We need a tracked subsea work ROV that buries power and telecom cables after they've been laid. The buyers are cable-installation contractors who work from their own ships, and we expect to build four a year. It swims down, lands astride the cable, crawls along it and leaves the top of the cable at least 1.4 m below the seabed. Ground is sand or soft clay, in up to 1,500 m of water. Aim for 200 m/h in medium sand and 0.5 m/s when just crawling. Keep mean ground pressure under 10 kPa. Cables are up to 50 mm thick and mustn't be bent tighter than 1 m radius. It has to find the cable itself, and handle 90 kg of cable end or rigging down there.

The ship gives us 3 kV three-phase, 300 kW, and optical fibre, all down one armoured umbilical, 42 mm across with a least bend radius of 600 mm. The vehicle hangs from it, so the lift point must take twice the weight in air. The launch gear handles 10.5 t. Stowed on deck it gets 5 m by 4.5 m, and 4.1 m of height to the top of the umbilical's end fitting. Repairs happen at sea with hand tools, so an electronics fault must be cured by swapping a unit, with nothing to drain or refill. If power or signal is lost it has to stop safely, and we must be able to locate it for a month.

We want to sell at about €3.5 million, so parts and labour should stay near €2 million. We have a normal subsea builder's shop: machining, sheet and tube work, coded welding, painting, composites, hydraulic and electrical assembly and a test tank. Outside suppliers do castings, forgings, rubber, plastics, foam, circuit boards and gears.

**Design reasoning**

The brief pulls two ways. The vehicle has to be light enough to swim and heavy enough to crawl. It also needs a digging tool that reaches well below 1.4 m, yet folds into 5 m of deck. I start with the tool.

**Folding a 3 m tool into 5 m of deck**

A plough needs the ship to tow it. A chain cutter suits stiffer ground than this and puts moving teeth beside the cable. Water jets can fluidise sand and cut soft clay so that the cable sinks, so I choose two jetting swords, one on each side of the cable.

Each sword is 3,110 mm from pivot to heel. Hung from the stern frame, level swords would make the vehicle about 6.6 m long. I put the pivot near the bow, at y = +900 and 945 mm above the track soles, so the swords fold back through a tunnel under the frame. Stowed length is then about 4.43 m.

At 60° down, the underside of the sword tube is 945 − 3,110 sin 60° − 50 = −1,800 mm. A depressor arm between the swords pushes the cable down. It ends in a shoe with a 1,000 mm radius floor, 60 mm wide. Fixed at its stowed angle, the shoe would let the cable leave over its rear edge at full depth, so it rocks through 25°. At full depth its pin is 1,359 mm below the soles and the lowest point of its floor 1,572 mm.

Each sword has 23 nozzles of 12 mm and a 32 mm backwash tip, 3,400 mm² in all. At 5 bar the jets leave at 31 m/s, so with a discharge factor near 0.8 they pass 5,000 l/min. Ten of the nozzles turn 60° inward and cut under the cable, which makes the tubes left- and right-handed. The tubes are 100 x 8 mm stainless 316, one straight and one bent in each sword, welded; bought pipe and a bender suit eight swords a year.

The swords slide on 90 mm shafts, which sets the gap between their tubes from 100 to 400 mm. Two 63/40 cylinders raise them. At 140 bar each pulls 26 kN, and at the worst lever, 379 mm, that gives 19.7 kN m, or 6.3 kN at the heels.

**Light enough to swim**

For the frame I compare steel and aluminium. A kilogram of steel weighs 0.87 kg in the sea and needs another 0.53 kg of foam to carry it; for aluminium it's 0.62 and 0.38, and foam is expensive. I take 6061: two welded portals tied by six 150 x 150 x 8 chords, mostly hollow section, sawn, drilled, welded and painted. At four a year this needs a jig and no tooling. The frame's hollow members are drilled or left open at an end so that they flood.

The float is syntactic foam rated for 1,500 m, bought machined and coated. Its 2,127 kg at 0.39 g/cm³ is 5.45 m³ and lifts about 3.5 t net. Without it the vehicle would weigh some 4.7 t in water, over twice what the vertical thrusters below can lift. I spread the foam over the frame at 640 mm thick. Half the area would mean 1,280 mm and put the umbilical fitting at 4.3 m, over the limit. Fourteen M20 studs hold it down, 2.4 kN each on average.

That leaves an estimated 1.2 t in the sea. Ten identical thrusters move it: four fore and aft, two sideways and four vertical. Each propeller is 344 mm across and takes 155 N m at 1,600 rpm, or 26 kW. An ideal ducted propeller would give 6.4 kN from that; I expect 5.2 kN, and 4.9 kN after losses on pod and fin. Four verticals then give 19.6 kN against 12 kN of weight.

One design used ten times makes 40 a year. That justifies an investment-cast propeller and a rotationally moulded HDPE duct, whose mould is cheap. Moulding this way gives a hollow ring with a 5 mm wall, so the duct floods through four holes. Shoulder screws span both walls and seat on the metal spider, so their heads can't crush the plastic. The 20 mm mounting fin stands edge-on in the jet. At the saddle, where it is narrowest at 54 mm, it sees 4.9 kN x 88 mm over 9,720 mm³, 44 MPa.

**Crawling on soft ground**

Thrusters could push it along the bottom, but at 26 kW for every 4.9 kN. A track drive takes 8 kW at full speed and torque, so the tracks do that work alone. The allowed width lets them stand outboard of the power units instead of under them. The belts are 350 mm wide and bear over 2,100 mm, 1.47 m² together, which gives 8 kPa.

A sprocket turn moves the belt 945 mm, so 38 rpm is 0.60 m/s. The rated 2,000 N m is 13 kN a side; in sand the soil's grip gives out first. Rollers and idler are acetal and run directly on stainless axles with sea water as lubricant, so there are no seals to fail. Road rollers sit in pairs on rocking bogies.

**One umbilical, two oil systems**

Two bought 150 kW oil-filled motors each drive two pumps. On each side one pump gives 324 l/min to the thrusters, track and cylinders. The other gives up to 252 l/min to a water pump's motor. The water needs 5,000 l/min x 7 bar = 58 kW a side, from a 78 kW motor.

Valves and their driver boards sit in oil held slightly above sea pressure, so flat-sided housings with clear acrylic lids will do. The computers and power supplies stay dry, in two aluminium pods. At 1,500 m the outside pressure is 15.1 MPa, and hoop stress at the bored ends is 103 MPa. A pod unplugs, unstraps, lifts and leaves sideways over the valve pack. Its tray comes out with the connector cap.

The vehicle hangs from a stainless post whose flange bears up against the underside of the lift box, so the flange's screws don't carry the lift. At 180 kN the 65 mm pin bends to 77 MPa and the two lift beams to about 70 MPa.

The search coils sit on a boom of phenolic laminate with nylon screws. With the boom out, its metal lugs end 440 mm short of the coils. The two manipulators are bought; at this volume, developing our own makes no sense.

Water hoses cross to the opposite sword, which gives them slack for the swing. Small hoses flex close to the tool's pivot. Zinc anodes protect frame, tracks and pods.

**Building it**

The frame is welded first, with mounts, decks and hangers, and bearing bores that must align are bored after welding. Then come the lift post, jet tool, machinery, thrusters, boom, arms and tracks, each built and tested aside where possible. The float goes on next, then pods, rails and umbilical. Each track comes off at two flanges of ten M16 bolts.

**Against the brief**

- Cover 1.4 m: the shoe reaches 1.57 m with the soles on the surface. Whether the cable stays within 0.17 m of that until the soil settles isn't shown and needs a trench trial.
- Cable 50 mm, 1 m bend: met under the shoe, 60 mm wide at 1,000 mm radius. Ahead of it, open at full depth: two 1 m bends need nearly 2 m of run to drop 1.57 m, but the swords' front edge meets the seabed only about 1.45 m ahead of the shoe's lowest point. Before release the cable's path there must be worked out, and the shoe set further aft or a guide added if it bends too tightly.
- 200 m/h in sand: to be tested. A trench about 0.5 by 1.8 m gets roughly three volumes of water per volume of soil. Soft clay needs its own trial with the 5 bar jets.
- Crawling 0.5 m/s: met, 0.60 m/s.
- Mean ground pressure 10 kPa: 8 kPa on the estimated weight, to be confirmed in the tank, since 0.3 t more would use up the margin. That weight sits about 0.55 m aft of the tracks' middle, so the stern end sees some 22 kPa. About 4 kN of lift from the aft verticals evens it out.
- Swimming and hovering: to be confirmed by trimming in the tank.
- Finding the cable: coils, fluxgate sensors and a probe are fitted; range to be tested.
- 90 kg handling: met. At full stretch the shoulder needs 1.7 kN m of its 2.2. The wrist's roll holds the load up to 190 mm off its axis.
- Depth 1,500 m: foam is rated for it. The pods' 103 MPa, and about 135 MPa between the plug holes of their 54 mm thick connector caps, stay well under the 240 MPa at which 6061-T6 yields; pods to be pressure-tested.
- Supply: 3 kV met; 300 kW missed at full load. The motors' shafts alone give 300 kW, and losses and the transformer come on top, so the main pumps' power control must be set lower.
- Umbilical: met, with a 42 mm bend stiffener for 600 mm radius.
- Mass 10.5 t: 9.5 t estimated, to be weighed.
- Twice the weight: to be tested. It is 186 kN at 9.5 t, about 4% above my working load. The pin then sees 80 MPa. The welds are to be proved by a load test.
- Stowed size: met, 4.43 x 3.85 m and 3.66 m high, against 5 x 4.5 m and 4.1 m.
- Electronics swap: met for the pods, and for the manipulators, whose valves and resolvers work in oil. Plain hose ends would spill that oil, so each has two self-sealing couplings; with these, a lead and four screws undone it comes off whole, and the spare is bought filled. Missed for the four valve driver boards: no hose comes off, but their oil-filled housing must be opened and refilled. Missed too for the breakers and insulation monitor in the transformer and the water alarm in the termination box, whose oil pipes must come off to swap them, for the sensors built into oil vessels, motors, track drives and cylinders, and for the bow camera's pan and tilt unit, whose plain hose ends would spill the oil of its valves and resolvers. Before release, the boards, breakers and monitor must move into units that can be swapped with nothing to drain or refill. The alarm and sensors have to stay where they measure, so they need dry pockets, and the pan and tilt unit needs self-sealing couplings like the manipulators'.
- Safe stop and a month's location: the stop is designed in, and has to be tested by cutting power and fibre in the tank. Valves centre and track brakes close. Location is met: the acoustic beacons listen for 60 days on their own batteries.
- Cost: not costed. Stock sections, shared thrusters and bought units serve it, but suppliers' prices and shop hours must be added up against the €2 million before release.

Some weak spots remain. Each main pump serves five thrusters that could take 440 l/min, so they can't all run flat out; the verticals get oil first. With the swords fully raised, the water hoses bend to an estimated 300 mm radius and lean on the cylinder hangers and umbilical cores, so they need watching for wear. The cores carry 3 kV and a chafed one could shock the deck crew, so before release a guard or another route must keep the hoses off them, and their bend must ease to the 350 mm radius they're laid out for. The model still lacks these hose changes, as well as the swappable units, dry pockets and pan and tilt couplings called for above. Going astern at peak torque, the idler axle carries 37 kN and bends to about 165 MPa, with the belt's preload still to be added. Annealed 316 yields at about 205 MPa, so the axle must change to duplex stainless, which yields at about 450 MPa. Some short cut edges still need deburring at the bench.

design.py (build123d, millimetres) builds the pieces and their assembly, and ends with product, the parts list, where each made piece names the folder of its shop programs. Part 1 of 6:

FILE: design.py
"""Tracked jet-trenching ROV. x to starboard, y forward, z up; the lift point is at x = y = 0, the track soles at z = 0."""
from collections import namedtuple
from contextlib import contextmanager
from functools import cache
from math import cos, dist, hypot, pi, radians, sin, sqrt, tan

from build123d import *


def circle_of(radius, count, z=None, first=0):
    """Points evenly spaced on a circle about the z axis."""
    turns = [radians(first + 360 * k / count) for k in range(count)]
    return [(radius * cos(a), radius * sin(a), *([] if z is None else [z])) for a in turns]


def corners(x, y, z=None, about=(0, 0)):
    """The corners (+-x, +-y) of a rectangle; two points where x or y is 0."""
    spots = dict.fromkeys((about[0] + i * x, about[1] + j * y) for i, j in ((-1, -1), (1, -1), (1, 1), (-1, 1)))
    return [p if z is None else (*p, z) for p in spots]


def moved(points, by):
    return [(by[0] + x, by[1] + y) for x, y in points]


# ==================== Sizes ====================
X, Y, Z = Vector(1, 0, 0), Vector(0, 1, 0), Vector(0, 0, 1)
SIDES = {"port": -1, "starboard": 1}
BOTH = (-1, 1)
ALU, ALU_TUBE, STEEL, POM = "aluminium 6061-T6", "aluminium 6061-T4", "stainless steel 316", "acetal (POM)"
FRAME_GREY, TRACK_GREY, BLACK, DARK, BRIGHT = "#a58f96 paint", "#a9adb8 paint", "#1b1d22 paint", "#33373e paint", "stainless steel"
LAMINATE, BROWN = "phenolic laminate", "#5a3b24 plastic"
ANODISED, YELLOW, DUCT_YELLOW, RUBBER = "black anodised aluminium", "#e09a12 plastic", "#dba814 plastic", "black rubber"
CLEAR = {4: 4.5, 5: 5.5, 6: 6.6, 8: 9, 10: 11, 12: 13.5, 16: 17.5, 20: 22}  # ISO 273 clearance holes
PITCH = {4: 0.7, 5: 0.8, 6: 1, 8: 1.25, 10: 1.5, 12: 1.75, 16: 2, 20: 2.5}
CAP_HEAD = {4: 7, 5: 8.5, 6: 10, 8: 13, 10: 16, 12: 18, 16: 24, 20: 30}  # ISO 4762
HEXAGON = {6: (10, 4, 5.2, 7), 16: (24, 10, 14.8, 19.6), 20: (30, 12.5, 18, 24)}  # across flats, bolt head, nut, nut with its nylon collar
WASHER = {12: (13, 24, 2.5), 16: (17, 30, 3), 20: (21, 37, 3)}  # ISO 7089
WIDE_WASHER = {12: (13, 37, 3), 20: (21, 60, 4)}  # ISO 7093
EDGE_BREAK = 0.3  # the chamfer on cut edges that a hand meets
LEAD_IN, WELD_GAP, GLUE_GAP, METAL_PRESS, BUSH_PRESS, JOURNAL_PRESS, PIN_FLOAT = 1, 0.2, 0.4, 0.02, 0.08, 0.01, 0.5

# Frame: two welded aluminium portals on V-legs, tied by six chords. Hollow sections are (w, h, wall); they flood freely.
PORTAL_Y, KEEL_Z, DECK_Z, TOP_Z = 1290, 395, 1250, 1900
BEAM, BEAM_L = (150, 200, 8), 1800
CHORD, LIGHT_BOX = (150, 150, 8), (100, 100, 6)
CHORD_L, CHORD_X = 2 * PORTAL_Y - BEAM[1], 640
CHORD_IN, CHORD_OUT = CHORD_X - CHORD[0] / 2, CHORD_X + CHORD[0] / 2
UNDER_DECK, UNDER_TOP = DECK_Z - BEAM[0], TOP_Z - BEAM[0]
KEEL_X, KEEL_TOP = 950, 550
FLOOD_D, VENT_Z = 20, 45  # a vent lies so far above a chord's middle
LEG, LEG_LEAN, LEG_FOOT_X = (160, 200, 8), 30, 738
LEG_L, LEG_HOLE_D, LEG_HOLES = (UNDER_DECK - KEEL_Z) / cos(radians(LEG_LEAN)), 60, (395, 650)
KNEE, KNEE_END = (300, 200, 8), 1130
KNEE_Z, KNEE_TOP = KEEL_Z + KNEE[0] / 2, KEEL_Z + KNEE[0]
KNEE_START = LEG_FOOT_X + LEG[0] / 2 / cos(radians(LEG_LEAN)) - KNEE[0] / 2 * tan(radians(LEG_LEAN))
FLANGE, FLANGE_T, FLANGE_CORNER, FLANGE_BOLTS = (150, 170), 20, 20, [(k * 125, 70 * n) for k in BOTH for n in range(-2, 3)]
POST_X, POST_D, POST_WALL, COLLAR_D, COLLAR_T, COLLAR_Z = 790, 180, 8, 230, 15, (1590, 1715)
FOOT_X, FOOT, FOOT_L, PAD, PAD_T, PAD_HOLE_D = 910, (250, 270, 8), 80, (135, 145), 20, 110
PAD_FACE = PORTAL_Y + BEAM[1] / 2 + FOOT_L + PAD_T
ARM_BOLTS = corners(90, 100)  # the manipulators' base
STERN_Y, STERN_Z, STERN_D, STERN_WALL, STERN_LUG = -1480, 1295, 100, 20, 70
STERN_BLOCK_X, STERN_BLOCK_L = (340, 780), 60
STERN_BLOCK_BORE, STERN_SLOT = STERN_D + 1.2, STERN_D + 3  # room for the extrusion's tolerance, and in the lugs for its bow too
OUTBOARD_X, OUTBOARD_Y, OUTBOARD_HOLES = 1335, (-1540, -1020), (170, 260, 350)
BEARER_END, DECK_BEARER_Y, TOP_BEARER_Y = 1280, (-950, -250, 300), {-1: -200, 1: 660}  # the top ones leave the pods their way out
# The lift point bears twice the weight in air, 180 kN: pin, post, flange, lift box, lift beams, and four diagonals to the portals
LIFT_Y, LIFT_BOX, LIFT_BEAM, LIFT_D, LIFT_WALL, LIFT_TOP = 250, (300, 150, 15), (150, 150, 15), 170, 20, 2725
LIFT_FLANGE_D, LIFT_FLANGE_T, LIFT_SCREWS, LIFT_FOOT = 280, 40, circle_of(110, 4, first=45), UNDER_TOP - 60
LIFT_PIN_D, LIFT_PIN_Z, LIFT_WASHER, SAFETY_SCREW_Z = 65, 2650, (21, 90, 8), 42  # the safety screw crosses the pin's thread so far from its shoulder
# The socket swings fore and aft on the pin until its skirt meets the post; its heights count from the pin
SOCKET, SOCKET_EYE_R, SOCKET_SKIRT, SOCKET_SWING, SOCKET_ROOF, CHAMBER_TOP, BULLET_TOP = (220, 256), 80, 40, 25, 115, 195, 455
STIFFENER, STIFFENER_SCREWS = (190, 130, 60, 550), circle_of(80, 4, first=45)  # flange, root, tip and length
CORE_Y, GUIDE_HOLE_D, GUIDE_T = (LIFT_PIN_D + LIFT_D - 2 * LIFT_WALL) / 4, 27, 16  # the umbilical's cores pass on both sides of the pin
CORE_SPOTS = [(0, CORE_Y), *corners(16, 0, about=(0, -CORE_Y))]
GUIDE_SCREWS = corners((LIFT_D - LIFT_WALL) / 2, 0)
DIAGONAL_Y, DIAGONAL_T = (LIFT_Y + LIFT_BEAM[0] / 2 + 10, PORTAL_Y - BEAM[1] / 2 + 5, PORTAL_Y + BEAM[1] / 2 - 5), 20  # top, heel and toe
NOSE_ARM_X, NOSE_ARM_L, NOSE_ROD_Y = 700, 640, 1570
SIDE_ROD_Y, BEARER_ROD_X, STUD_HOLE = (480, 1130), 1150, 30  # the float's studs have 5 of room all round
ANODE_Y, ANODE_PITCH = (-730, -260, 700, 990), 230
CHANNEL, CHANNEL_L, CHANNEL_Y, MOTOR_FEET_X = (120, 60, 10), 500, (-480, 160), 180

# Thruster, along its own z from the mouth that carries the guard (z = 0) to the motor.
DUCT_BORE, DUCT_MOUTH, DUCT_D, DUCT_L, DUCT_WALL, DUCT_TAPER = 352, 402, 422, 190, 5, (45, 125)
DUCT_FLOOD_D, DUCT_FLOODS = 8, circle_of((DUCT_BORE + DUCT_D) / 4, 4, DUCT_L)  # the hollow duct floods and drains through its rim on the motor's side
GUARD_Z, GUARD_BAR, GUARD_RING = 16, 10, 150
SPIDER_Z, SPIDER_BAR = 160, 20
SHOULDER_SCREW = {5: (6, 9.5, 10, 4.5), 6: (8, 11, 13, 5.5), 10: (12, 16, 18, 9)}  # ISO 7379, by thread: shoulder, thread length, head and its height
PROP_D, PROP_Z, PROP_HUB_D, PROP_BLADES, BLADE_ROOT_R = 344, (56, 126), 80, 4, 3
BLADE_Z, BLADE_SECTIONS = (64, 118), ((28, 26, 6, 18), (176, 81, 3, 6))  # radius, half width, edge and middle thickness along z; the pitch equals the diameter
SHAFT_Z, SHAFT_D, JOURNAL_D, SHAFT_COLLAR_D = (25, 311), 25, 30, 38
KEY, KEY_Z, KEYWAY_DEPTH, KEYWAY_TOP = (8, 7, 63), (91, 276), 4, 15.8  # DIN 6885 A 8x7x63
BEARING_D, BEARING_W, BEARING_Z = 62, 16, (165, 224)  # 7206
SEAL_SEAT, SEAL_HEAD_D, SEAL_LIP = (45, 7.5), 49, 3  # EN 12756 face seal for a 30 shaft
POD_Z, POD_NOSE_D, POD_D, WAIST_D, WAIST_Z = (128, 260), 84, 150, 146, (DUCT_L + 2, 256)  # the waist's shoulders pass the thrust to the saddle
SPIGOT_D, SPIGOT_L, MOTOR_SCREW_R = 100, 9, 62.5  # ISO 3019-2 flange 100, four M10 on a circle of 125
SPIGOT_RING, SPIGOT_GROOVE = (95, 3), (95.2, 3, 7)  # its O-ring; root diameter, and where the groove begins and ends
MOTOR_FLANGE_T, MOTOR_D, MOTOR_L, MOTOR_PORT_X = 15, 106, 160, 36
MOTOR_PORTS = [(-MOTOR_PORT_X, -58, 92), (0, -54, 136), (MOTOR_PORT_X, -58, 92)]  # A, case drain and B, toward the mount's foot and a spanner's jaw apart
# The mount is a fin that stands edge-on in the jet, between a saddle on the pod and a foot on the frame; it bears 4.9 kN of thrust
MOUNT_T, MOUNT_REACH, MOUNT_Z, MOUNT_FOOT, MOUNT_BACK, MOUNT_SPREAD, MOUNT_SCREW_Z = 20, 250, (196, 296), (80, 130, 15), 88, 30, (204, 242)
MOUNT_SCREWS = [((Y * -MOUNT_BACK).rotate(Axis.Z, k * MOUNT_SPREAD) + Z * z, (-Y).rotate(Axis.Z, k * MOUNT_SPREAD)) for k in BOTH for z in MOUNT_SCREW_Z]  # each head's seat, and the way out
MOUNT_MID = sum(MOUNT_Z) / 2
AXIAL = ((-1400, 1595), (-1685, 995))  # y and z of the upper and the lower mouths
LATERAL_X, LATERAL_Z = 350, {-1: 1650, 1: 1580}
LATERAL_Y = PORTAL_Y + BEAM[1] / 2 + MOUNT_REACH
UPRIGHT_X, UPRIGHT_Y, UPRIGHT_Z = 950, -1600, 2440
STAND_X, STAND_Y, STAND_ARM_L = UPRIGHT_X - MOUNT_REACH - LIGHT_BOX[0] / 2, -PORTAL_Y - (BEAM[1] + LIGHT_BOX[0]) / 2, 160  # inboard of the jet
WELL_X, WELL_Y, WELL_MOUTH_Z = CHORD_OUT + MOUNT_REACH, 965, 2150
WELL_POST_TOP = WELL_MOUTH_Z + MOUNT_MID + MOUNT_FOOT[1] / 2 + 5

# Tracks. Their side view is drawn in (y, z); across them x counts from the belt's middle.
TRACK_X, TRACK_MID, BELT_W, BELT_T, RIB_H, RIB_W, RIB_BANDS = 1665, 105, 350, 20, 15, 26, ((-173, -58), (-40, 40), (58, 173))
LUG_W, LUG_L, LUG_H, LUG_PLAY, GROOVE_W = 80, 34, 22, 5, 90  # the belt's drive lugs
WHEEL_R, WHEEL_Z, WHEEL_SPAN, SPROCKET_TEETH, SPROCKET_T, POCKET_R = 140, 300, 1580, 15, 84, 17
BELT_PITCH, BELT_LUGS = 63, 116  # on the steel cords, which keep their length round the wheels
CORD_DEPTH = BELT_PITCH * SPROCKET_TEETH / (2 * pi) - WHEEL_R  # under the belt's inner face
SPROCKET_Y, IDLER_Y = TRACK_MID - WHEEL_SPAN, TRACK_MID + WHEEL_SPAN
ROLLER_R, CARRIER_R, CARRIER_Z, IDLER_AXLE_L = 70, 55, 480, 390
# Rollers and idler are their own bushes, lubricated by the sea; their end float allows for swelling (0.5), warmth (0.5), paint and glue (0.4) and weld pull
AXLE_D, AXLE_SEAT, WHEEL_PLAY, END_FLOAT, THRUST_D, THRUST_T = 40, 10, 0.6, 2.5, 80, 3
ROLLER_Z, ROLLER_PITCH = BELT_T + RIB_H + ROLLER_R, 300
BOGIE_Y = [TRACK_MID + k * ROLLER_PITCH for k in (-3, -1, 1, 3)]
ROLLER_Y = [y + k * ROLLER_PITCH / 2 for y in BOGIE_Y for k in BOTH]
CARRIER_Y = [TRACK_MID + k * 1000 for k in (-1, 0, 1)]
BELT_WHEELS = [(SPROCKET_Y, WHEEL_Z, WHEEL_R), (ROLLER_Y[0], ROLLER_Z, ROLLER_R), (ROLLER_Y[-1], ROLLER_Z, ROLLER_R), (IDLER_Y, WHEEL_Z, WHEEL_R), (CARRIER_Y[-1], CARRIER_Z, CARRIER_R), (CARRIER_Y[0], CARRIER_Z, CARRIER_R)]
SIDE_GAP, SIDE_T, SIDE_LOW, SIDE_TOP, SIDE_FOOT = 266, 20, 315, 520, 270
WHEEL_W = SIDE_GAP - 2 * THRUST_T - END_FLOAT
BOGIE_GAP, BOGIE_Z, BOGIE_BUSH_D, BOGIE_BOSS_R, BOGIE_ROCK, BOGIE_STOP = WHEEL_W - 2 * FLANGE_T, 275, 50, 40, 5, (130, 20)  # it rocks as far as the taut belt gives; the stop's lever and radius
SPACER_Y, SPACER_Z = (-1240, *ROLLER_Y, 1330), 370  # those over the rollers are the bogies' stops
IDLER_AXLE_D, TAKE_UP, TAKE_UP_X, TAKE_UP_Y = 50, 30, 173, 90  # going astern, the idler bears the pull of both runs of the belt
HUB_D, HUB_FLANGE_D, HUB_SCREWS, DRIVE_SCREWS, DRUM_W, DRIVE_MOTOR_D = 160, 216, circle_of(95, 7), corners(60, 60), 48, 120
DRIVE_PORTS, DRIVE_GLAND = [(0, -MOTOR_PORT_X, -210), (-40, 0, -210), (0, MOTOR_PORT_X, -210)], (40, 0, -210)  # A, case drain and B; the speed sensor
# A rib over and one under the final drive lead the sprocket's overhung pull into both cheeks of the stern outrigger
DRIVE_RIB_T, DRIVE_RIB_H, DRIVE_RIB_Y, DRIVE_RIB_Z = 15, 100, (-1540, -1175), (WHEEL_Z - 93, WHEEL_Z + 93)
TRACK_ANODE_Y = BOGIE_Y[1:3]
OUTRIGGER_X, OUTRIGGER_W, OUTRIGGER_T, OUTRIGGER_ROOT, OUTRIGGER_TIP = (KNEE_END + 2 * FLANGE_T, TRACK_X - SIDE_GAP / 2 - SIDE_T), 200, 12, (395, 620), (290, 425)
OUTRIGGER_FLOOD = 40  # from the end of an outrigger's web or top to its flood hole
GUARD_Y, GUARD_X, GUARD_TOP, GUARD_LOW, GUARD_D, GUARD_WALL, GUARD_R = 1270, 1912, 655, 350, 30, 4, 75
GUARD_FOOT, GUARD_FOOT_T, GUARD_FOOT_SCREWS = (55, 25), 8, corners(38, 0)
GUARD_PATH = [(OUTRIGGER_X[0] + GUARD_FOOT_T, GUARD_TOP, 0), (GUARD_X, GUARD_TOP, 0), (GUARD_X, GUARD_LOW, 0), (TRACK_X + SIDE_GAP / 2 + SIDE_T, GUARD_LOW, 0)]

# Jet tool. Its side view is drawn in (u, w): u runs aft along the swords from their pivot, w up across them.
PIVOT_Y, PIVOT_Z, STOWED, DEEPEST = 900, 945, 12, 60
SWORD_X, SWORD_GAP, SWORD_D, SWORD_WALL = 205, (100, 400), 100, 8
HEEL_U, TIP_L, TIP_BEND, TIP_R, TIP_BORE, TIP_CAP = 3110, 240, 60, 150, 32, 18
CUTTER_W, CUTTER_END, WEB_T = -145, 2380, 8
HEADER, HEADER_U, HEADER_W, TAIL_L, WATER_HOLE_D = (120, 110, 8), 660, (-215, 75), 40, 80
HOSE_THREAD, HOSE_END_L, HOSE_GRIP = (SWORD_D, 2), 55, 25
# The water enters low on the header's outboard side, by an elbow that leans aft: so the hose's loop stays wide with the swords raised and closed
ELBOW_R, ELBOW_LEAN, FERRULE_L, HOSE_NUT_L = 100, 30, 30, HOSE_GRIP + 7
ELBOW_MOUTH = Vector(ELBOW_R + FERRULE_L, 0, HOSE_NUT_L + ELBOW_R)
TUBE_START = HEADER_U + HEADER[0] / 2
NOZZLE_THREAD, NOZZLE_BORE, NOZZLE_FLATS = (24, 1.5), 12, 30  # 23 of them and the tip pass 5,000 l/min at 5 bar
CUTTER_NOZZLES, HEEL_NOZZLES = [950 + 190 * k for k in range(8)], [2470 + 170 * k for k in range(4)]
BEND_NOZZLE, HEEL_STUB = 20, (46, 55)  # degrees round the heel; that nozzle's width and length
INWARD_ANGLE = 60  # between each two cutting nozzles one is turned so far toward the other sword, and cuts the soil under the cable
TIP_WAY = Vector(cos(radians(TIP_BEND)), sin(radians(TIP_BEND)))
SWORD_PATH = [(TUBE_START, 0, 0), (HEEL_U, 0, 0), tuple(Vector(HEEL_U, 0) + TIP_WAY * TIP_L)]
BAR_D, BAR_L, GUIDE_U, BUSH_D, BUSH_L, HUB_SLEEVE_D, KEEPER_D, KEEPER_T = 90, 798, 500, 100, 56, 120, 110, 10
KEEPER_SCREWS, BUSH_GROOVE, BRACE_X, BRACE_HALF, BRACE_T = corners(20, 0), (8.5, 2), 42, 80, 16
BAR_BORE, BUSH_FLANGE_T, GUSSET, GUSSET_Y = BAR_D + 0.4, 4, (170, 100), 55
CHEEK_X, CHEEK_T, CHEEK_R, EYE_X, CENTRE_T = 330, 20, 70, 370, 15
CROSS_SEAT = 78  # from the middle of a bar to the edge of a cheek or hanger that its cross screw pierces
TOOLING_HOLES = corners(150, 30)  # they hold a centre plate while it is bored
RAM_BASE = (LIFT_Y, 1660)  # y and z of the lift cylinders' bar
SPACING_U, SPACING_SCREWS, SPACING_ROD = 250, corners(42, 42), 30
PIN_D, PIN_HOLE, WIDE_GRIP, NARROW_EYE, FORK_T = 30, 30.3, BUSH_L + 2 + 2 * CENTRE_T, 38, 8
DEPRESSOR, DEPRESSOR_RISE, DEPRESSOR_RANGE, DEPRESSOR_U, HORN_W = (80, 40, 6), 2, (-2, 30), (90, 2210), -170
SENSOR_U, SENSOR_PITCH, SENSOR_GLANDS = (1540, 1850), 130, corners(52, 0, 32)
# The shoe is a channel whose floor has the cable's least bend radius. It rocks on the arm's end, so that the cable leaves it level at any depth
SHOE_R, SHOE_SWEEP, SHOE_ROCK, SHOE_W, SHOE_T, SHOE_DEPTH, SHOE_BACK = 1000, (-20, 40), 25, 60, 6, 35, 25  # the floor's ends, in degrees from its belly; its sides reach so far under and over it
SHOE_PIN_U, SHOE_PIN_ANGLE, SHOE_AXLE_D, SHOE_BOSS_D, SHOE_BUSH_D, SHOE_STOP_LEVER = 2160, 6, 30, 56, 40, 60
SHOE_RISE = (SHOE_R - SHOE_T) * cos(radians(SHOE_SWEEP[0])) - DEPRESSOR[0] / 2  # at rest the floor's nose lies against the arm
SHOE_CENTRE = Vector(SHOE_PIN_U - SHOE_RISE * tan(radians(SHOE_PIN_ANGLE)), SHOE_RISE)
SHOE_AXLES = [(SHOE_PIN_U, 0), (SHOE_PIN_U - SHOE_STOP_LEVER, ((DEPRESSOR[0] + SHOE_AXLE_D) / 2 + SHOE_STOP_LEVER * sin(radians(SHOE_ROCK))) / cos(radians(SHOE_ROCK)))]  # the pivot, and the stop that comes down on the arm
PROBE_ANGLE, PROBE_THREAD = 20, (20, 1.5)

# Float: two blocks of syntactic foam, which their maker cures, machines, sprays with polyurethane and proves at the working depth
FLOAT_X, FLOAT_Y, FLOAT_TOP, FLOAT_R, EDGE_R, FLOAT_GAP, FOAM_DENSITY = 1500, 1360, 2540, 40, 18, 6, 0.39
NOSE_X, NOSE_END = 1000, 1780
WELL_D, WELL_POCKET = 460, (470, 70, 2510)  # the pocket takes the thruster's post and hoses: its inner end, half width and roof
ANCHOR, INSERT, GLUE_GROOVE = (60, 120, 20, 50), (30, 50, 12, 36), (6, 2)  # diameter, length, thread and its depth; width and depth
TREAD_T, SIDE_TREAD, STERN_TREAD, NOSE_TREAD = 3, (1295, 95, 10, 720), (-870, 1110, 90), (1655, 800, 80)  # middle, half sizes or ends
MID_TREAD_Y, FLOAT_EYES = 205, corners(600, 0, FLOAT_TOP, (0, -1200))  # a second strip like the stern one; sockets for lifting eyes
RAIL_D, RAIL_WALL, RAIL_Z, RAIL_X, RAIL_Y, RAIL_R, RAIL_FRONT = 40, 3, (2290, 2425), 1490, -1850, 120, -1366
CAGE_X, STRUT_D, CAGE_PLATE_T = (255, 545, 1270), 32, 8
RAIL_MID, RAIL_HALF = sum(RAIL_Z) / 2, (RAIL_Z[1] - RAIL_Z[0]) / 2
FOOT_SCREWS = corners(0, 24)
HOOP_TOP, HOOP_FOOT_Y, HOOP_R, HOOP_SCREWS, STROBE_Y, STROBE_X = 2780, -1240, 80, corners(0, 45), -1610, (-110, 30)
HOOP_PATH = [(RAIL_Y, RAIL_Z[1] + RAIL_D / 2, 0), (RAIL_Y, HOOP_TOP, 0), (HOOP_FOOT_Y, HOOP_TOP, 0), (HOOP_FOOT_Y, FLOAT_TOP + CAGE_PLATE_T, 0)]
BEACON_X, BEACON_Y, BEACON_D, BEACON_SCREWS = 1385, -1555, 76, corners(0, 54)
BOW_RAIL_X, BOW_RAIL_Y = 1425, 1700
BOW_RAIL_PATH = [(BOW_RAIL_X, FLOAT_Y + CAGE_PLATE_T, 0), (BOW_RAIL_X, BOW_RAIL_Y, 0), (NOSE_X + CAGE_PLATE_T, BOW_RAIL_Y, 0)]
HANDRAIL_Z, HANDRAIL_OUT, HANDRAIL_L, HANDRAIL_Y, STANDOFF_D, STANDOFF_L = 2478, 88, 700, {-1: -825, 1: 945}, 50, 115

# Machinery on the four decks
DECK_T, SIDE_DECK_Y, AFT_DECK_Y, FORE_DECK_Y = 15, (-1190, 720), (-1190, -500), (690, 1190)
DECK_TOP, DECK_SPLIT = DECK_Z + DECK_T, CHORD_IN + 20
MOTOR_Z, POWER_D, POWER_L = 850, 400, 1000
PUMP_PILOT, PUMP_SCREWS, PUMP_DRAIN, PUMP_GLAND, PUMP_SUCTION_Z = 152.4, corners(80.8, 80.8), (0, 110, 60), (0, 145, 140), 250  # SAE J744 D, four bolts
MOTOR_GLANDS, PUMPS = ((240, 0, 60), (240, 150, 60)), {"Main pump": (260, 400), "Tool pump": (240, 370)}  # width and length
WATER_PUMP_AT, WATER_PUMP_SCREWS, OUTLET_Z, OUTLET_Y = (275, 940), corners(195, 195), 255, -270
WATER_PUMP_PORTS, WATER_PUMP_DRAIN = corners(38, 0, 540, (0, -100)), (0, -100, 480)
TRANSFORMER_AT, TRANSFORMER_SCREWS, JUNCTION_AT, JUNCTION_SCREWS = (-270, -840), corners(240, 200), (290, -840), corners(215, 200)
TRANSFORMER, JUNCTION, TANK_FOOT_T = (440, 4), (330, 7), 22  # height, glands
COMPENSATOR, FILTER = (190, 380, ((1, 55), (1, 145))), (150, 340, ((1, 55), (1, 145)))  # diameter, height, and the side and height of each port
RESERVOIR = (330, 420, ((1, 360), (-1, 145), (-1, 235), (-1, 325)))
CAN_FOOT_T, CAN_SCREWS, RESERVOIR_SCREWS = 17, corners(78, 78), corners(140, 140)
DRAIN_AT, DRAIN_SCREWS, DRAIN_H = (640, 100), corners(0, 215), 47
DRAIN_PORTS = [(0, (k - 4.5) * 40, DRAIN_H) for k in range(10)]
POD_AXIS_X, POD_AXIS_Z, POD_MID_Y, SADDLE_Y = 745, 1440, -640, (-850, -430)
POD_LIFT, POD_SLANT = 135, 115  # a pod is serviced on the bench: it leaves upward, then slanting and at last level over the drive pack
PANEL_X, PANEL_Y, COUPLING_PITCH, COUPLINGS = 1275, 665, 66, 6
SENSOR_BOX_Y, SENSOR_BOX, SENSOR_BOX_SCREWS = 900, (90, 200, 70), corners(0, 115)
SENSOR_BOX_GLANDS = [(0, (k - 2.5) * 32, SENSOR_BOX[2] + 20) for k in range(6)]
TEE, TEE_SCREWS, ALTIMETER_AT = (120, 80, 40), corners(40, 0), (460, 1100)
# Valve packs, x along them, -y outboard and z up from their undersides
# valve: width, length, height; grip: under its screws' heads; ports: P, T, B, A; drills: for P and T, for A and B, and from the side; lean: along x, of the drillings for P and T; gallery: its bore
Pack = namedtuple("Pack", "valve count pitch screw grip screws ports drills lean pressure_y thread housing end_screw_y plugs spacer board gallery")
DRIVE_PACK = Pack((70, 290, 90), 6, 76, 6, 30, corners(23, 27), ((-16.7, 0), (9.5, 23.8), (-1.6, -10.3), (-1.6, 10.3)), (9.5, 11.2, 16), (-14, 0),  # ISO 4401-05
                  -18, (27, 2), (520, 346, 136), 90, ((-1, 0), (1, 0)), 100, Pos(38, 0) * Rot(0, 0, 90), 28)
TOOL_PACK = Pack((45, 212, 130), 4, 54, 5, 110, corners(15.5, 0, about=(0, -21.5)) + corners(16.25, 0, about=(0, 19)), ((10.4, 0), (-10.4, 0), (0, -8.75), (0, 8.75)), (5.5, 7.5, 12), (14, -14),  # ISO 4401-03
                 -41, (18, 1.5), (320, 270, 176), 70, ((-1, 0), (1, 0), (1, -45)), 140, Pos(0, 0), 20)
MANIFOLD_H, MANIFOLD_END, PORT_LEVELS, THREAD_L, HOUSING_GRIP = 110, 28, (86, 24), 20, 40  # B lies over A
SPOT_OVER, SPOT_DEPTH = 0.5, 4  # each slanted drilling starts on a spot face square to it, so much wider and so deep
GALLERY_PITCH, GALLERY_Z, GALLERY_THREAD = 74, 55, (27, 2)  # the thread is the tool pack's
# Threaded oil ports are ISO 6149. By thread: the mouth and depth of the seal's cone, the stud's neck, and its O-ring
PortSeat = namedtuple("PortSeat", "mouth depth neck ring")
PORT_SEATS, SEAT_ANGLE, RING_BITE = {27: PortSeat(29.4, 3.1, 24, (23.6, 2.9)), 18: PortSeat(19.8, 2.4, 15.7, (15.3, 2.2))}, 15, 0.2
# The drive pack's galleries end in ISO 6162-1 flanges DN32, whose four screws need only a hexagon key
PORT_FLANGE, PORT_FLANGE_SCREWS, PORT_FLANGE_RING, PORT_FLANGE_GROOVE, PORT_FLANGE_L = (79, 68, 22), corners(58.7 / 2, 30.2 / 2), (37.7, 3.5), (35.5, 44.7, 2.8), 35
PRESSURE_X, PACK_Y = 1118, {"drive": -610, "tool": 50}
FITTINGS = {27: (32, 36, 55), 18: (24, 24, 45)}  # by thread: across the flats of stud and nut, and length; ISO 8434-1
HOUSING_WALL, LID_T, BEZEL_T, CORD, CORD_GROOVE, CORD_INSET, HOUSING_R = 24, 20, 10, 3, (4, 2.4), 5, 12
DRIVER_BOARD, BOARD_T, SOCKET_PITCH, SPACER_SPOTS, CHANNELS = (160, 110), 2, 16, corners(TOOL_PACK.pitch, 36), 12
PLUG_THREAD, PLUG_DROP, OIL_THREAD, OIL_PORT_Y = 20, 24, 12, 45
RESERVOIR_AT = (1044, 560)
SUCTION_AT, SUCTION_WINDOW = ((RESERVOIR_AT[0], 480), (KEEL_X, sum(CHANNEL_Y) / 2 + POWER_L / 2 + PUMP_SUCTION_Z)), 90
COMPENSATOR_AT, FILTER_AT = ((800, 0), (800, 200)), ((775, -1090), (760, 560))
# Electronics pod, dry inside to a depth of 1,500 m; z along its axis from the middle
CAN_D, CAN_BORE, CAN_L, CAP_T, CAP_SPIGOT, CAP_SCREWS = 250, 210, 520, 30, 24, circle_of(115, 6, first=30)
O_RING, O_GROOVE = (201, 5), (202, 8, 14.5)  # ISO 3601; root diameter, and where the groove begins and ends
CAP_PLUGS, MAINS_PLUG, DEPTH_PORT = [(x, y) for y in (50, -50) for x in (-63, -21, 21, 63)], (0, -86), (0, 86)
# The load on each of those plugs: its amps at 24 V, its fuse, and whether it has a data line to the computer
Outlet = namedtuple("Outlet", "amps fuse data")
OUTLETS = {"bow sensor": Outlet(0.9, 2, True), "manipulator": Outlet(0.8, 2, True), "beacon": Outlet(0.2, 2, True), "camera or coils": Outlet(1.5, 3, True),
           "drive pack": Outlet(6.8, 10, True), "lamp": Outlet(4.2, 7.5, False), "strobe": Outlet(0.2, 2, False), "tool pack": Outlet(5.2, 7.5, True)}
COMPUTER_OUTLET, MAIN_FUSE, OUTLET_PITCH = Outlet(1.5, 3, False), 30, 18
CHASSIS, CHASSIS_T, CHASSIS_SCREWS = (170, 380), 10, corners(60, 0)
POD_BOARD, POD_BOARD_V, POD_BOARD_SPOTS, MODULE_SCREWS, SUPPLY_V, SUPPLY_H = (150, 140), 95, corners(68, 63), corners(48, 68), 165, 55
COMPUTER_V, COMPUTER_H, COMPUTER_SOCKET_L = 290, 60, 8
MODULE_HALF = (MODULE_SCREWS[2][0] + 7, MODULE_SCREWS[2][1] - 8)
OUTLET_X = [(k - 1.5) * OUTLET_PITCH for k in range(5)]  # four on each edge of the switch board, and the computer's
COMPUTER_SOCKETS = {**{name: ((x, -MODULE_HALF[1], 50), -Y) for name, x in zip(OUTLETS, OUTLET_X[:4])}, "24 V": ((OUTLET_X[3], -MODULE_HALF[1], 30), -Y), "bus": ((MODULE_HALF[0], -45, 50), X),
                    "drive pack": ((-MODULE_HALF[0], -25, 30), -X), "tool pack": ((MODULE_HALF[0], -25, 30), X), "fibre": ((MODULE_HALF[0], 25, 30), X), "depth": ((0, 0, COMPUTER_H), Z)}
DISC_D, DISC_WINDOWS, POD_ANODE = CAN_BORE - 4.6, corners(66, 40), (100, 25)
STRAP_X, STRAP_EAR, SADDLE_T = 150, 30, 20

# Bow equipment
BOOM_Y, BOOM_Z, BOOM, BOOM_L, BOOM_RANGE, BOOM_RAM_AT, BOOM_LUG = 1930, 900, (80, 40), 830, (0, 90), (1450, 1290), (-85, 170)
BOOM_BUSH_D, BOOM_BOLTS, COIL_X, COIL, COIL_SCREWS = 40, corners(0, 50, about=(0, 180)), (-380, 0, 380), (150, 130, 50), corners(120, 0)
COIL_BAR, COIL_BAR_SCREWS, NYLON_SCREW_L = (100, 25), corners(0, 30), 70
SENSOR_SHELF, SHELF_T, LAMP_X, HEAD_X, SENSOR_Y, SENSOR_SCREWS = (580, 840, 1890, 2030), 15, 780, 640, 1960, corners(45, 45)  # ahead of the lateral thruster's jet
SHELF_Z = TOP_Z - LIGHT_BOX[1] - SHELF_T
AFT_CAMERA_X, AFT_CAMERA_Y, CAMERA_SHELF_Z, SENSOR_FOOT_T = -1190, -1470, 1840, 12  # the stern camera stands beside the vertical thruster's jet
# Manipulator: lengths from joint to joint, and the angles at which it lies folded
AZIMUTH_Y, SHOULDER, UPPER_ARM_L, FOREARM_L, PITCH_L, YAW_L, FINGER_AT = 130, (150, 190), 650, 430, 140, 190, (85, 26)
FOLD = (100, -150, -40)

# Hoses, pipes and leads: outside diameter, finish and bend radius
# The straps that hold them aren't drawn, and their screwed ends only at the valve packs
PILOT_HOSE, HOSE, MOTOR_HOSE, DRAIN_HOSE, MAIN_PIPE = (13, RUBBER, 50), (17, RUBBER, 65), (24, RUBBER, 100), (34, RUBBER, 105), (38, BLACK, 115)  # DN6, DN10, DN16, DN25 and 38 x 4
SUCTION_HOSE, WATER_HOSE, EARTH, SUPPLY_WIRE = (64, RUBBER, 195), (100, RUBBER, 350), (8, "green plastic", 24), (4, "red plastic", 12)
PIPE, POWER_LEAD, LEAD, WIRE, UMBILICAL = (12, BRIGHT, 40), (26, RUBBER, 80), (10, RUBBER, 40), (2, "red plastic", 7), (42, "dark grey rubber", 600)
DATA = "blue plastic"
HANK = [(300, -1810, 2330, 0), (300, -1810, 2460, 60), (300, -1520, 2490, 300), (300, -1270, 2640, 0), (300, -1480, 2745, 90), (290, -1830, 2745, 100), (290, -1830, 2520, 100), (305, -1610, 2520, 100),
        (315, -1610, 2740, 100), (315, -1800, 2740, 70), (315, -1760, 2500, 60), (STROBE_X[1], STROBE_Y, 2480, 60)]  # spare lead, hung in loops on the starboard hoop: corners and their radii
UNDER_RAIL = RAIL_Z[0] - RAIL_D / 2 - LEAD[0]
RAIL_LEAD = [(CAGE_X[0], -1420, UNDER_RAIL), (CAGE_X[0], RAIL_Y, UNDER_RAIL), (BEACON_X, RAIL_Y, UNDER_RAIL), (BEACON_X, -1680, 2160), (BEACON_X, BEACON_Y, 2160)]  # the starboard beacon's lead is tied under the cage
WATER_LOOPS = {"port": (165, (-200, -45, 1590), (285, -275, 1245), 210), "starboard": (45, (260, -315, 1545), (-465, -225, 1420), 145)}  # out of the pump, two corners, into the sword
LANE_W = (82, 97, 112, 127)  # how far above the pivot bar the depressor's hoses and leads lie
STERN_PIPE_Y, STERN_PIPE_Z, CLAMP_X, CLAMP_POST_T, CLAMP_T = -1260, [1300 + 30 * k for k in range(5)], 450, 15, 22

# The way of each along the frame: every word is a straight run, along one axis or slanting along two, to that coordinate or, without a number, to that of its far end
WAYS = {
    "port filter feed": "y-1320 z1160 x-1040/z1240 z y x",
    "port pack feed": "x y",
    "port jet filter feed": "y920 x-720 z1060 x/z1120 z y",
    "port jet feed": "y900 z1720 y660 x-560 x-480/z x y",
    "port jet return": "y900 x-480 y620 z x y",
    "port drain return": "z1480 y420 y480/z y848 x y",
    "port track A": "x-1480 z1140 x-1140 z900 y z x",
    "port track B": "x-1480 y-720 y-780/z1320 y-940 x-1400/y-1000 y-1160 z x-1160 y x",
    "port final drive drain": "z1377 x-500 y-980 x-920 y-1340 z740 x-1040 x-1140/y x-1257 z x",
    "port upper thruster A": "x-1560 z1140 x y-1000 z1420 y/z1480 z",
    "port upper thruster B": "x-1428 y z1060 x-1160 z1240 x/z1460 z",
    "port upper thruster drain": "z1460 y-320 x-1160 x-1200/z1400 x y z",
    "port lower thruster A": "x-1560 y-860 x-1520/y-920 y-1000 x-1480/y-1060 y-1140 x-1440/y-1200 y z1180 x/z1100 z",
    "port lower thruster B": "x-1500 z1020 y-980 z1220 x y z",
    "port lower thruster drain": "z1340 x-680/z1400 z1520 y-260 x-900 y z1280 x-1270 z1160 x/z1080 z",
    "port aft vertical thruster A": "x-1520 z1040 x-1000 y-1400 z1400 x-760 z1560 y/z1740 z x",
    "port aft vertical thruster B": "x-1428 z1080 x-880 z1280 x-600 z1720 y-1580 z x-740 x-820/y x",
    "port aft vertical thruster drain": "z1400 x-680/z1460 z1700 y-340 x-640/y-400 y-1520 z x-780 x-860/y x",
    "bow lateral thruster A": "x-1480 y-160 x-920 z y480 x y",
    "bow lateral thruster B": "x-1480 z1080 y-240 z1280 x-520 y1260 x z y",
    "bow lateral thruster drain": "z1440 x-580/z1480 z1660 y840 x-120 x-80/z x y",
    "port fore vertical thruster A": "x-1440 y-200 z1580 x-1240 y360 x y z",
    "port fore vertical thruster B": "x-1480 y-200 x-1240 z1540 y340 x y z",
    "port fore vertical thruster drain": "z1400 x-700/z1440 z1680 y x z",
    "port main pump drain": "z1480 y-140 x-880 z1120 y-440 x/y-500 y z",
    "port tool pump drain": "z1720 y z1520 x-780/z1460 z1160 x/z1120 z",
    "port water pump drain": "z1700 x-420 y400 y460/z y660 x/y720 y",
    "port lift A": "x y z",
    "port lift B": "x-180 y x-440 z1280 x/z1240 z",
    "port spacing A": "x-1400 z1240 x-740 z1060 x-640 y x z",
    "port spacing B": "x-1400 y340 x y680 z1060 y z",
    "port manipulator A": "x-1380 z1220 x-1160 z780 y x z",
    "port manipulator B": "x-1380 y260 z1120 x-1160 z800 y x z",
    "depressor A": "x-1380 z1160 x-760 z1060 y x-480 z x",
    "depressor B": "x-1360 z1180 x-740 z1080 x-580 y x-300 z x",
    "boom A": "x-1360 z1240 x-740 z x-640 y1180 x y",
    "boom B": "x-1360 y240 z1160 x-760 x-740/z1080 x-600 y1180 x z y",
    "port fill 1": "x1180 z1640 y780 x z1750 y z",
    "port fill 2": "x1220 y-260 x820 x800/z1330 x520 y-1260 x-520 y-500 x-600 z1720 y x z",
    "port fill 3": "x1220 y340 x440 z1660 x-460 y z1740 x z",
    "port motor oil": "y-160 x-900 z1140 x-980 y x-1230 z x",
    "starboard tank oil": "y-260 y-280/z1420 y-340 x-520 y-1160 x-540/y-1200 y-1260 x540 y-1160 x520/y-1120 y-580 y/z y-480 x y",
    "port drive pack oil": "y380 x-920 y-280 z x y",
    "port tool pack oil": "y380 x y280 z y",
    "port pack return": "y-172 z y",
    "port tool feed": "y-160 x-1320 y393 x y",
    "port tool return": "y400 x-820 z1660 y560 y640/z y843 x y",
    "starboard pack return": "y-172 z y",
    "starboard tool feed": "y-160 x1360 y393 x y",
    "starboard tool return": "y400 x900 x840/y440 x600 y843 z x y",
    "starboard filter feed": "y-1320 z x1180 y x",
    "starboard pack feed": "x y",
    "starboard jet filter feed": "y900 x720 z1060 x/z1120 z y",
    "starboard jet feed": "y900 z1720 y660 x560 x480/z x y",
    "starboard jet return": "y900 x480 y620 z x y",
    "starboard drain return": "z y848 x y",
    "starboard track A": "x1480 z1120 x1140 y z x",
    "starboard track B": "x1480 y-360 z1080 x1060 y-720 z740 y z x",
    "starboard final drive drain": "z1440 x500 y-1160 z1280 y-1420 x720 z x1100 x1140/y x",
    "starboard upper thruster A": "x1480 z1140 y z1351 x/z1420 z",
    "starboard upper thruster B": "x1428 z1080 y z1320 x/z1460 z",
    "starboard upper thruster drain": "z1440 y-300 x1180 x1220/z1380 x y z",
    "starboard lower thruster A": "x1480 y-940 x1260 y z1200 x/z1140 z",
    "starboard lower thruster B": "x1480 z1500 y-900 y-960/z1420 y z1240 x/z1180 z",
    "starboard lower thruster drain": "z1460 x500 y-300 x z1220 y z",
    "starboard aft vertical thruster A": "x1520 y-1180 z1780 x1180 y-1380 z x740 y x",
    "starboard aft vertical thruster B": "x1560 y-960 x1228 y-1420 z1540 x760 z1780 y/z1940 z x",
    "starboard aft vertical thruster drain": "z1360 x600/z1420 z1540 y-1080 z1720 y-1520 z x780 x860/y x",
    "stern lateral thruster A": "x1520 y-640 y-720/z1300 y-920 x1160 y-1160 x840 z x20 y-1480 x/y-1540 y",
    "stern lateral thruster B": "x1480 z1080 x1200 y-1060 z1380 y-1420 x z y",
    "stern lateral thruster drain": "z1480 x500 y-1100 z x y",
    "starboard fore vertical thruster A": "x1480 y-220 x1260 x1200/z1280 x680 z1540 y520 x/y560 y z",
    "starboard fore vertical thruster B": "x1428 y-160 x920 z1700 x y z",
    "starboard fore vertical thruster drain": "z1400 x700/z1440 z1520 x720/z1560 z1680 y x z",
    "starboard main pump drain": "z1480 y-140 x860 z1120 y-440 x/y-500 y z",
    "starboard tool pump drain": "z1640 y x860 z1360 x820/z1300 z1180 x/z1120 z",
    "starboard water pump drain": "z1600 y500 x500 x440/z1640 x y660 y720/z y",
    "starboard lift A": "x y z",
    "starboard lift B": "x180 y x440 z1280 x/z1240 z",
    "starboard spacing A": "x1400 z1240 x760 z1060 y x z",
    "starboard spacing B": "x1400 y760 x740 z1060 x y z",
    "starboard manipulator A": "x1380 y740 x940 z900 y1320 x/y1360 y z",
    "starboard manipulator B": "x1380 y740 x z880 y z",
    "lift A": "x1322 y-180 x1100 z x400 y-355 x y",
    "lift B": "x1322 z1600 x1080 y-200 x900 x760/z x460 y-380 x y",
    "pan and tilt A": "x1307 y700 z x800 y900 x680 y1140 x/y1180 y",
    "pan and tilt B": "x1307 y720 z1760 x760 x720/z x600 y1140 x/y1180 y",
    "starboard fill 1": "x1220 y z1780 x z",
    "starboard fill 2": "x1220 y580 z1720 x880 y220 x/y140 y z",
    "starboard fill 3": "x1180 z1740 x y z",
    "starboard motor oil": "y-180 x880 z1220 x1260 y z x",
    "port tank oil": "y-300 x-200 x-240/z x y",
    "starboard drive pack oil": "y353 x900 y-280 z x y",
    "starboard tool pack oil": "y380 z y300 x y",
    "umbilical cores 1": "y-380 z1680 y-140 y-80/z y x",
    "umbilical cores 2": "y-380 z1680 x y-240 y-180/z y",
    "umbilical cores 3": "y-420 z1700 y x200 x160/z x",
    "transformer feed": "y-420 x y",
    "port motor": "y-420 z1080 y-580 x-1100 y x-1300 z x",
    "port pod": "y-266 x y-340 y-400/z y",
    "port drive pack": "y-240 x-740 x-840/z x y",
    "port tool pack": "y-260 x z y",
    "port track speed": "y-1420 z660 y z x",
    "port pump control": "y-220 z1400 y-120 x-860 z1060 y x z",
    "port lamp": "y-260 y-220/z1430 y-80 z1760 y1160 x-920 y1420 x y1680 y1740/z y",
    "port bow sensor": "y-140 x-600 z1640 y620 y720/z y1140 x/y1180 y",
    "port manipulator": "y-180 x-860 z1280 x/z1220 z1080 y1360 z720 y z",
    "port beacon": "y-220 z1760 x-1240 z1880 y-1400 z2180 x y z",
    "port strobe": "y-200 z1740 x-580 y-1400 x z2520 y z",
    "port oil sensors 1": "y320 x z1720 y z",
    "port oil sensors 2": "z1720 y z",
    "port oil sensors 3": "z1780 x-760 y-940 x/y-980 y z",
    "port oil sensors 4": "z1720 x-680 y-20 x y440 y480/z1760 y z",
    "port oil sensors 5": "z1760 x-1060 x-1020/y x z",
    "port hub": "z1680 y640 z1400 y x z",
    "port spacing transducer": "z1400 x-740 z1320 y z1060 x-620 z x",
    "port lift transducer": "z1400 y820/z1420 z1680 x-520 y x z",
    "depressor transducer": "z1400 y1160 x-740 z1060 x-480 z y x",
    "boom transducer": "z1400 x-760 y1180 z x y",
    "stern camera": "y-266 x-900 y-1260 x-1100 z1680 x/z1780 z1880 y-1320 y-1370/z y",
    "depressor sensors": "z1400 x-720 z1260 x-740/z z1040 x-620 x-580/y x-320 z x",
    "starboard motor": "y-420 z1080 x760 x800/z1200 x1300 y z x",
    "starboard pod": "y-266 x640 y-400 x-20 x-80/z x y",
    "starboard drive pack": "y-240 x z y",
    "starboard tool pack": "y-220 x z y",
    "starboard track speed": "y-1280 x1080/y-1320 y-1400 z1200 y z x",
    "starboard pump control": "y380 x820 z1140 x y z",
    "starboard lamp": "y-240 x680 z1580 y680 z y1240 x640/y1280 y1440 x y",
    "starboard bow sensor": "y-100 z1660 x y1140 y1220/z y",
    "starboard manipulator": "y-160 z1280 x900 z1220 x/z1200 z1080 y z",
    "starboard beacon": "y-266 z1740 x520 y x z",
    "starboard strobe": "y-240 z1740 x500 y-1400 x z y",
    "starboard oil sensors 1": "y320 x z1720 y z",
    "starboard oil sensors 2": "z1720 y z",
    "starboard oil sensors 3": "z1760 x740 y-940 x/y-980 y z",
    "starboard oil sensors 4": "z1720 x680 y-220 x760 x800/z1760 x y z",
    "starboard oil sensors 5": "z1740 x1060 x1020/y600 x980 x940/y x z",
    "starboard hub": "z1660 y x z",
    "starboard spacing transducer": "z1440 y940 x740 z1040 x y z",
    "starboard lift transducer": "z1380 x460 y600 z1660 y x z",
    "altimeter": "z1400 y1000 x740 z1080 x z y",
    "search coils": "y-240 x545 z1000 x660 y1100 z x y",
}

# ==================== Sketches and features ====================
PIECES, MAKERS = {}, {}
FOOTED = (Align.CENTER, Align.CENTER, Align.MIN)


def piece(**facts):
    """Enters make_<piece> in the list of pieces."""
    def enter(make):
        name = make.__name__[5:].replace("_", " ").capitalize()
        PIECES[name] = facts if "bought" in facts else {"folder": make.__name__[5:], **facts}
        MAKERS[name] = cache(make)
        return MAKERS[name]
    return enter


def made(material, finish, **more):
    return piece(material=material, finish=finish, **more)


def bought(what, kg, finish=BLACK, material=ALU, **more):
    return piece(bought=what, grams=round(kg * 1000), finish=finish, material=material, **more)


def threads(d, points, way, depth, male=False, pitch=None):
    return [{"male": male, "d": d, "pitch": pitch or PITCH[d], "from": list(p), "to": list(Vector(p) + way * depth)} for p in points]


def outline(points, r=0, holes=None):
    """A sketch: a polygon with corners of radius r (or a point's own third number), less holes {diameter: centres}."""
    with BuildSketch() as sketch:
        Polygon(*[p[:2] for p in points], align=None)
        for p in points:
            if radius := p[2] if len(p) > 2 else r:
                fillet(sketch.vertices().sort_by_distance((*p[:2], 0))[0], radius)
        for d, centres in (holes or {}).items():
            with Locations(*centres):
                Circle(d / 2, mode=Mode.SUBTRACT)
    return sketch.sketch


def ring(d, bore=0, holes=None):
    with BuildSketch() as sketch:
        Circle(d / 2)
        for size, centres in {**({bore: [(0, 0)]} if bore else {}), **(holes or {})}.items():
            with Locations(*centres):
                Circle(size / 2, mode=Mode.SUBTRACT)
    return sketch.sketch


def hollow(w, h, wall, r=None):
    """A rectangular hollow section, its corners 2 larger than the wall unless given."""
    with BuildSketch() as sketch:
        RectangleRounded(w, h, r or wall + 2)
        RectangleRounded(w - 2 * wall, h - 2 * wall, (r or wall + 2) - wall, mode=Mode.SUBTRACT)
    return sketch.sketch


def wraps(wheels, out=0):
    """The straights (from, to) of a band that runs anticlockwise round wheels (x, y, radius), so far outside them."""
    spans = []
    for (x0, y0, r0), (x1, y1, r1) in zip(wheels, wheels[1:] + wheels[:1]):
        along, lean = Vector(x1 - x0, y1 - y0).normalized(), (r0 - r1) / hypot(x1 - x0, y1 - y0)
        normal = along * lean + along.cross(Z) * sqrt(1 - lean ** 2)
        spans.append((Vector(x0, y0) + normal * (r0 + out), Vector(x1, y1) + normal * (r1 + out)))
    return spans

def hull(wheels, out=0, holes=None):
    """A sketch: all that lies inside such a band."""
    spans = wraps(wheels, out)
    with BuildSketch() as sketch:
        with BuildLine():
            for (a, b), (c, _) in zip(spans, spans[1:] + spans[:1]):
                Line(a, b)
                TangentArc(b, c, tangent=b - a)
        make_face()
        for d, centres in (holes or {}).items():
            with Locations(*centres):
                Circle(d / 2, mode=Mode.SUBTRACT)
    return sketch.sketch


def sheet(sketch, thickness, plane=Plane.XY, mode=Mode.ADD):
    """Extrudes a sketch evenly to both sides of a plane."""
    extrude(plane.offset(-thickness / 2) * sketch, thickness, dir=plane.z_dir, mode=mode)


def break_outline(part):
    """Chamfers a plate's outline on both faces."""
    flats = part.faces().filter_by(Plane.XY).sort_by(Axis.Z)
    chamfer([edge for face in (flats[0], flats[-1]) for edge in face.outer_wire().edges()], EDGE_BREAK)


def break_ends(part):
    """Chamfers both sawn ends of a section that lies along z, inside and outside."""
    ends = part.faces().filter_by(GeomType.PLANE).sort_by(Axis.Z)
    chamfer([*ends[0].edges(), *ends[-1].edges()], EDGE_BREAK)


def turned(profile, mode=Mode.ADD):
    """Revolves (radius, z) points about z."""
    revolve(Plane.XZ * outline(profile), Axis.Z, mode=mode)


def sleeve(d, bore, z0, z1, edge=LEAD_IN):
    """The profile of a bush with lead-in chamfers on all four edges."""
    R, r = d / 2, bore / 2
    return [(r + edge, z0), (R - edge, z0), (R, z0 + edge), (R, z1 - edge), (R - edge, z1), (r + edge, z1), (r, z1 - edge), (r, z0 + edge)]


def bosses(d, points, way, length, mode=Mode.ADD):
    with Locations(*[Plane(p, z_dir=way) for p in points]):
        Cylinder(d / 2, length, align=FOOTED, mode=mode)


def holes(d, points, way, depth):
    bosses(d, points, way, depth, Mode.SUBTRACT)


def drilled(d, points, way, depth):
    """Blind holes that end in the drill's point."""
    holes(d, points, way, depth)
    with Locations(*[Plane(Vector(p) + way * depth, z_dir=way) for p in points]):
        Cone(d / 2, 0, 0.3 * d, align=FOOTED, mode=Mode.SUBTRACT)


def block(x, y, z, r=0, mode=Mode.ADD):
    """A block between the (low, high) of x, y and z, its upright edges rounded."""
    points = [(x[0], y[0]), (x[1], y[0]), (x[1], y[1]), (x[0], y[1])]
    extrude(Plane.XY.offset(z[0]) * outline(points, r), z[1] - z[0], dir=Z, mode=mode)


def bent(points, d, wall, radius):
    """Sweeps a tube along a polyline whose corners are bent to one radius."""
    with BuildLine() as path:
        FilletPolyline(*points, radius=radius)
    sweep(Plane(points[0], z_dir=Vector(points[1]) - Vector(points[0])) * ring(d, d - 2 * wall), path.wire())


def mitre(z, angle, keep):
    """Saws a bar off through (0, 0, z), the cut leaning along x."""
    split(bisect_by=Plane((0, 0, z), z_dir=(-sin(radians(angle)), 0, cos(radians(angle)))), keep=keep)


def hexagon(flats):
    with BuildSketch() as sketch:
        RegularPolygon(flats / 2, 6, major_radius=False)
    return sketch.sketch


# ---- Standard fasteners, all A4 stainless. Nuts have a nylon collar; screws in tapped holes are set with thread locker ----
def make_screw(d, length):
    with BuildPart() as part:
        head, tip = CAP_HEAD[d] / 2, min(0.6, 0.12 * d)
        turned([(0, -length), (d / 2 - tip, -length), (d / 2, tip - length), (d / 2, 0), (head, 0), (head, 0.9 * d), (0.9 * head, d), (0, d)])
        extrude(Plane.XY.offset(d) * hexagon(0.8 * d), -0.55 * d, mode=Mode.SUBTRACT)
    return part.part


def make_bolt(d, length):
    with BuildPart() as part:
        extrude(hexagon(HEXAGON[d][0]), HEXAGON[d][1])
        bosses(d, [(0, 0, 0)], -Z, length)
    return part.part


def make_set_screw(d, length):
    with BuildPart() as part:
        bosses(d, [(0, 0, 0)], -Z, length)
        extrude(hexagon(d / 2), -d / 2, mode=Mode.SUBTRACT)
    return part.part


def make_stud(d, length):
    with BuildPart() as part:
        bosses(d, [(0, 0, 0)], -Z, length)
    return part.part


def make_nut(d):
    with BuildPart() as part:
        flats, _, body, high = HEXAGON[d]
        extrude(hexagon(flats), body)
        turned([(0, body), (0.47 * flats, body), (0.4 * flats, high), (0, high)])
        holes(d, [(0, 0, 0)], Z, high)
    return part.part


def make_washer(d):
    with BuildPart() as part:
        extrude(ring(WASHER[d][1], WASHER[d][0]), WASHER[d][2])
    return part.part


def wide_washer(d):
    with BuildPart() as part:
        extrude(ring(WIDE_WASHER[d][1], WIDE_WASHER[d][0]), WIDE_WASHER[d][2])
    return part.part


@bought("wide washer ISO 7093 M12, 13x37x3", 0.022, BRIGHT, STEEL)
def make_axle_washer():
    return wide_washer(12)


@bought("wide washer ISO 7093 M20, 21x60x4", 0.078, BRIGHT, STEEL)
def make_wide_washer():
    return wide_washer(20)


STANDARDS = {make_screw: "ISO4762", make_bolt: "ISO4017", make_set_screw: "ISO4026", make_stud: "ROD", make_nut: "ISO7040", make_washer: "ISO7089"}


def standard(make, *sizes):
    """Enters one size of a standard fastener, and gives its name."""
    size = "M" + "x".join(map(str, sizes))
    name = f"{make.__name__[5:].replace('_', ' ').capitalize()} {size}"
    PIECES.setdefault(name, {"bought": f"{STANDARDS[make]} {size}", "material": STEEL, "finish": BRIGHT})
    MAKERS.setdefault(name, cache(lambda: make(*sizes)))
    return name


# ==================== Pieces ====================
# ---- Frame ----
@made(ALU, FRAME_GREY)
def make_portal_beam():
    with BuildPart() as part:
        sheet(hollow(*BEAM), BEAM_L)
        break_ends(part)
    return part.part


@made(ALU, FRAME_GREY)
def make_leg():
    with BuildPart() as part:
        sheet(hollow(*LEG), LEG_L + LEG[0], Plane.XY.offset(LEG_L / 2))
        mitre(0, -LEG_LEAN, Keep.TOP)
        mitre(LEG_L, -LEG_LEAN, Keep.BOTTOM)
        holes(LEG_HOLE_D, [(0, LEG[1] / 2, z) for z in LEG_HOLES], -Y, LEG[1])
        fillet(faces().filter_by(GeomType.PLANE).sort_by(Axis.Z)[0].edges(), EDGE_BREAK)
    return part.part


@made(ALU, FRAME_GREY)
def make_knee():
    with BuildPart() as part:
        extrude(Plane.XY.offset(-KNEE[0]) * hollow(*KNEE), KNEE[0] + KNEE_END - KNEE_START)
        mitre(0, -LEG_LEAN, Keep.TOP)
        holes(FLOOD_D, [(-KNEE[0] / 2, 0, KNEE[0])], X, KNEE[2])
    return part.part


@made(ALU, FRAME_GREY)
def make_leg_flange():
    """The two tapped holes take a track guard's foot."""
    with BuildPart() as part:
        with BuildSketch(Plane.XY.offset(-FLANGE_T / 2)):
            Rectangle(2 * FLANGE[0], 2 * FLANGE[1])
            chamfer(vertices(), FLANGE_CORNER)
        extrude(amount=FLANGE_T)
        holes(CLEAR[16], [(*p, FLANGE_T / 2) for p in FLANGE_BOLTS], -Z, FLANGE_T)
        holes(10, [(*p, FLANGE_T / 2) for p in moved(GUARD_FOOT_SCREWS, (GUARD_Y - PORTAL_Y, GUARD_TOP - KNEE_Z))], -Z, FLANGE_T)
        break_outline(part)
    return part.part


@made(ALU, FRAME_GREY)
def make_lower_post():
    with BuildPart() as part:
        extrude(ring(POST_D, POST_D - 2 * POST_WALL), UNDER_DECK - KNEE_TOP)
        holes(FLOOD_D, [(POST_D / 2, 0, 2 * FLOOD_D)], -X, 2 * POST_WALL)
    return part.part


@made(ALU, FRAME_GREY)
def make_upper_post():
    with BuildPart() as part:
        extrude(ring(POST_D, POST_D - 2 * POST_WALL), UNDER_TOP - DECK_Z)
        holes(FLOOD_D, [(POST_D / 2, 0, 2 * FLOOD_D)], -X, 2 * POST_WALL)
    return part.part


@made(ALU, FRAME_GREY)
def make_post_collar():
    with BuildPart() as part:
        sheet(ring(COLLAR_D, POST_D + WELD_GAP), COLLAR_T)
    return part.part


@made(ALU, FRAME_GREY)
def make_foot():
    with BuildPart() as part:
        extrude(hollow(*FOOT), FOOT_L)
        holes(FLOOD_D, [(0, FOOT[1] / 2, FOOT_L / 2)], -Y, FOOT[1])
    return part.part


@made(ALU, FRAME_GREY)
def make_stern_pad():
    with BuildPart() as part:
        sheet(outline(corners(*PAD), 10, {PAD_HOLE_D: [(0, 0)]}), PAD_T)
    return part.part


@made(ALU, FRAME_GREY)
def make_bow_pad():
    with BuildPart() as part:
        sheet(outline(corners(*PAD), 10, {PAD_HOLE_D: [(0, 0)], 16: ARM_BOLTS}), PAD_T)
    return part.part


@made(ALU, FRAME_GREY)
def make_keel_chord():
    with BuildPart() as part:
        sheet(hollow(*CHORD), CHORD_L)
        holes(8, [(CHORD[0] / 2, 0, y + k * ANODE_PITCH / 2) for y in ANODE_Y for k in BOTH], -X, CHORD[2])
        holes(FLOOD_D, [(0, CHORD[1] / 2, 0)], -Y, CHORD[1])
    return part.part


@made(ALU, FRAME_GREY)
def make_deck_chord():
    with BuildPart() as part:
        sheet(hollow(*CHORD), CHORD_L)
        holes(FLOOD_D, [(0, -CHORD[1] / 2, k * CHORD_L / 4) for k in BOTH], Y, CHORD[2])
        holes(8, [(0, CHORD[1] / 2, SENSOR_BOX_Y + y) for _, y in SENSOR_BOX_SCREWS], -Y, CHORD[2])
    return part.part


@made(ALU, FRAME_GREY)
def make_top_chord():
    with BuildPart() as part:
        sheet(hollow(*CHORD), CHORD_L)
        holes(STUD_HOLE, [(0, CHORD[1] / 2, k * y) for y in SIDE_ROD_Y for k in BOTH], -Y, CHORD[1])
        holes(FLOOD_D, [(0, -CHORD[1] / 2, k * CHORD_L / 3) for k in BOTH], Y, CHORD[2])
        holes(FLOOD_D, [(CHORD[0] / 2, VENT_Z, k * CHORD_L / 3) for k in BOTH], -X, CHORD[0])
    return part.part


@made(ALU, FRAME_GREY)
def make_cross_beam():
    with BuildPart() as part:
        sheet(hollow(*CHORD), 2 * CHORD_IN)
        holes(FLOOD_D, [(0, -CHORD[1] / 2, 0)], Y, CHORD[2])
    return part.part


@made(ALU, FRAME_GREY)
def make_lift_beam():
    """It floods near its ends, where it is bent least."""
    with BuildPart() as part:
        sheet(hollow(*LIFT_BEAM), 2 * CHORD_IN)
        holes(FLOOD_D, [(0, -LIFT_BEAM[1] / 2, k * (CHORD_IN - 50)) for k in BOTH], Y, LIFT_BEAM[2])
        holes(FLOOD_D, [(LIFT_BEAM[0] / 2, VENT_Z, k * (CHORD_IN - 100)) for k in BOTH], -X, LIFT_BEAM[0])
        holes(8, [(0, -LIFT_BEAM[1] / 2, x) for x, _ in TEE_SCREWS], Y, LIFT_BEAM[2])
    return part.part


@made(ALU, FRAME_GREY)
def make_diagonal():
    top, heel, toe = DIAGONAL_Y
    with BuildPart() as part:
        sheet(outline([(heel, DECK_Z), (toe, DECK_Z), (toe, DECK_Z + 25), (top, TOP_Z - 25), (top, UNDER_TOP + 10), (heel, DECK_Z + 20)]), DIAGONAL_T)
    return part.part
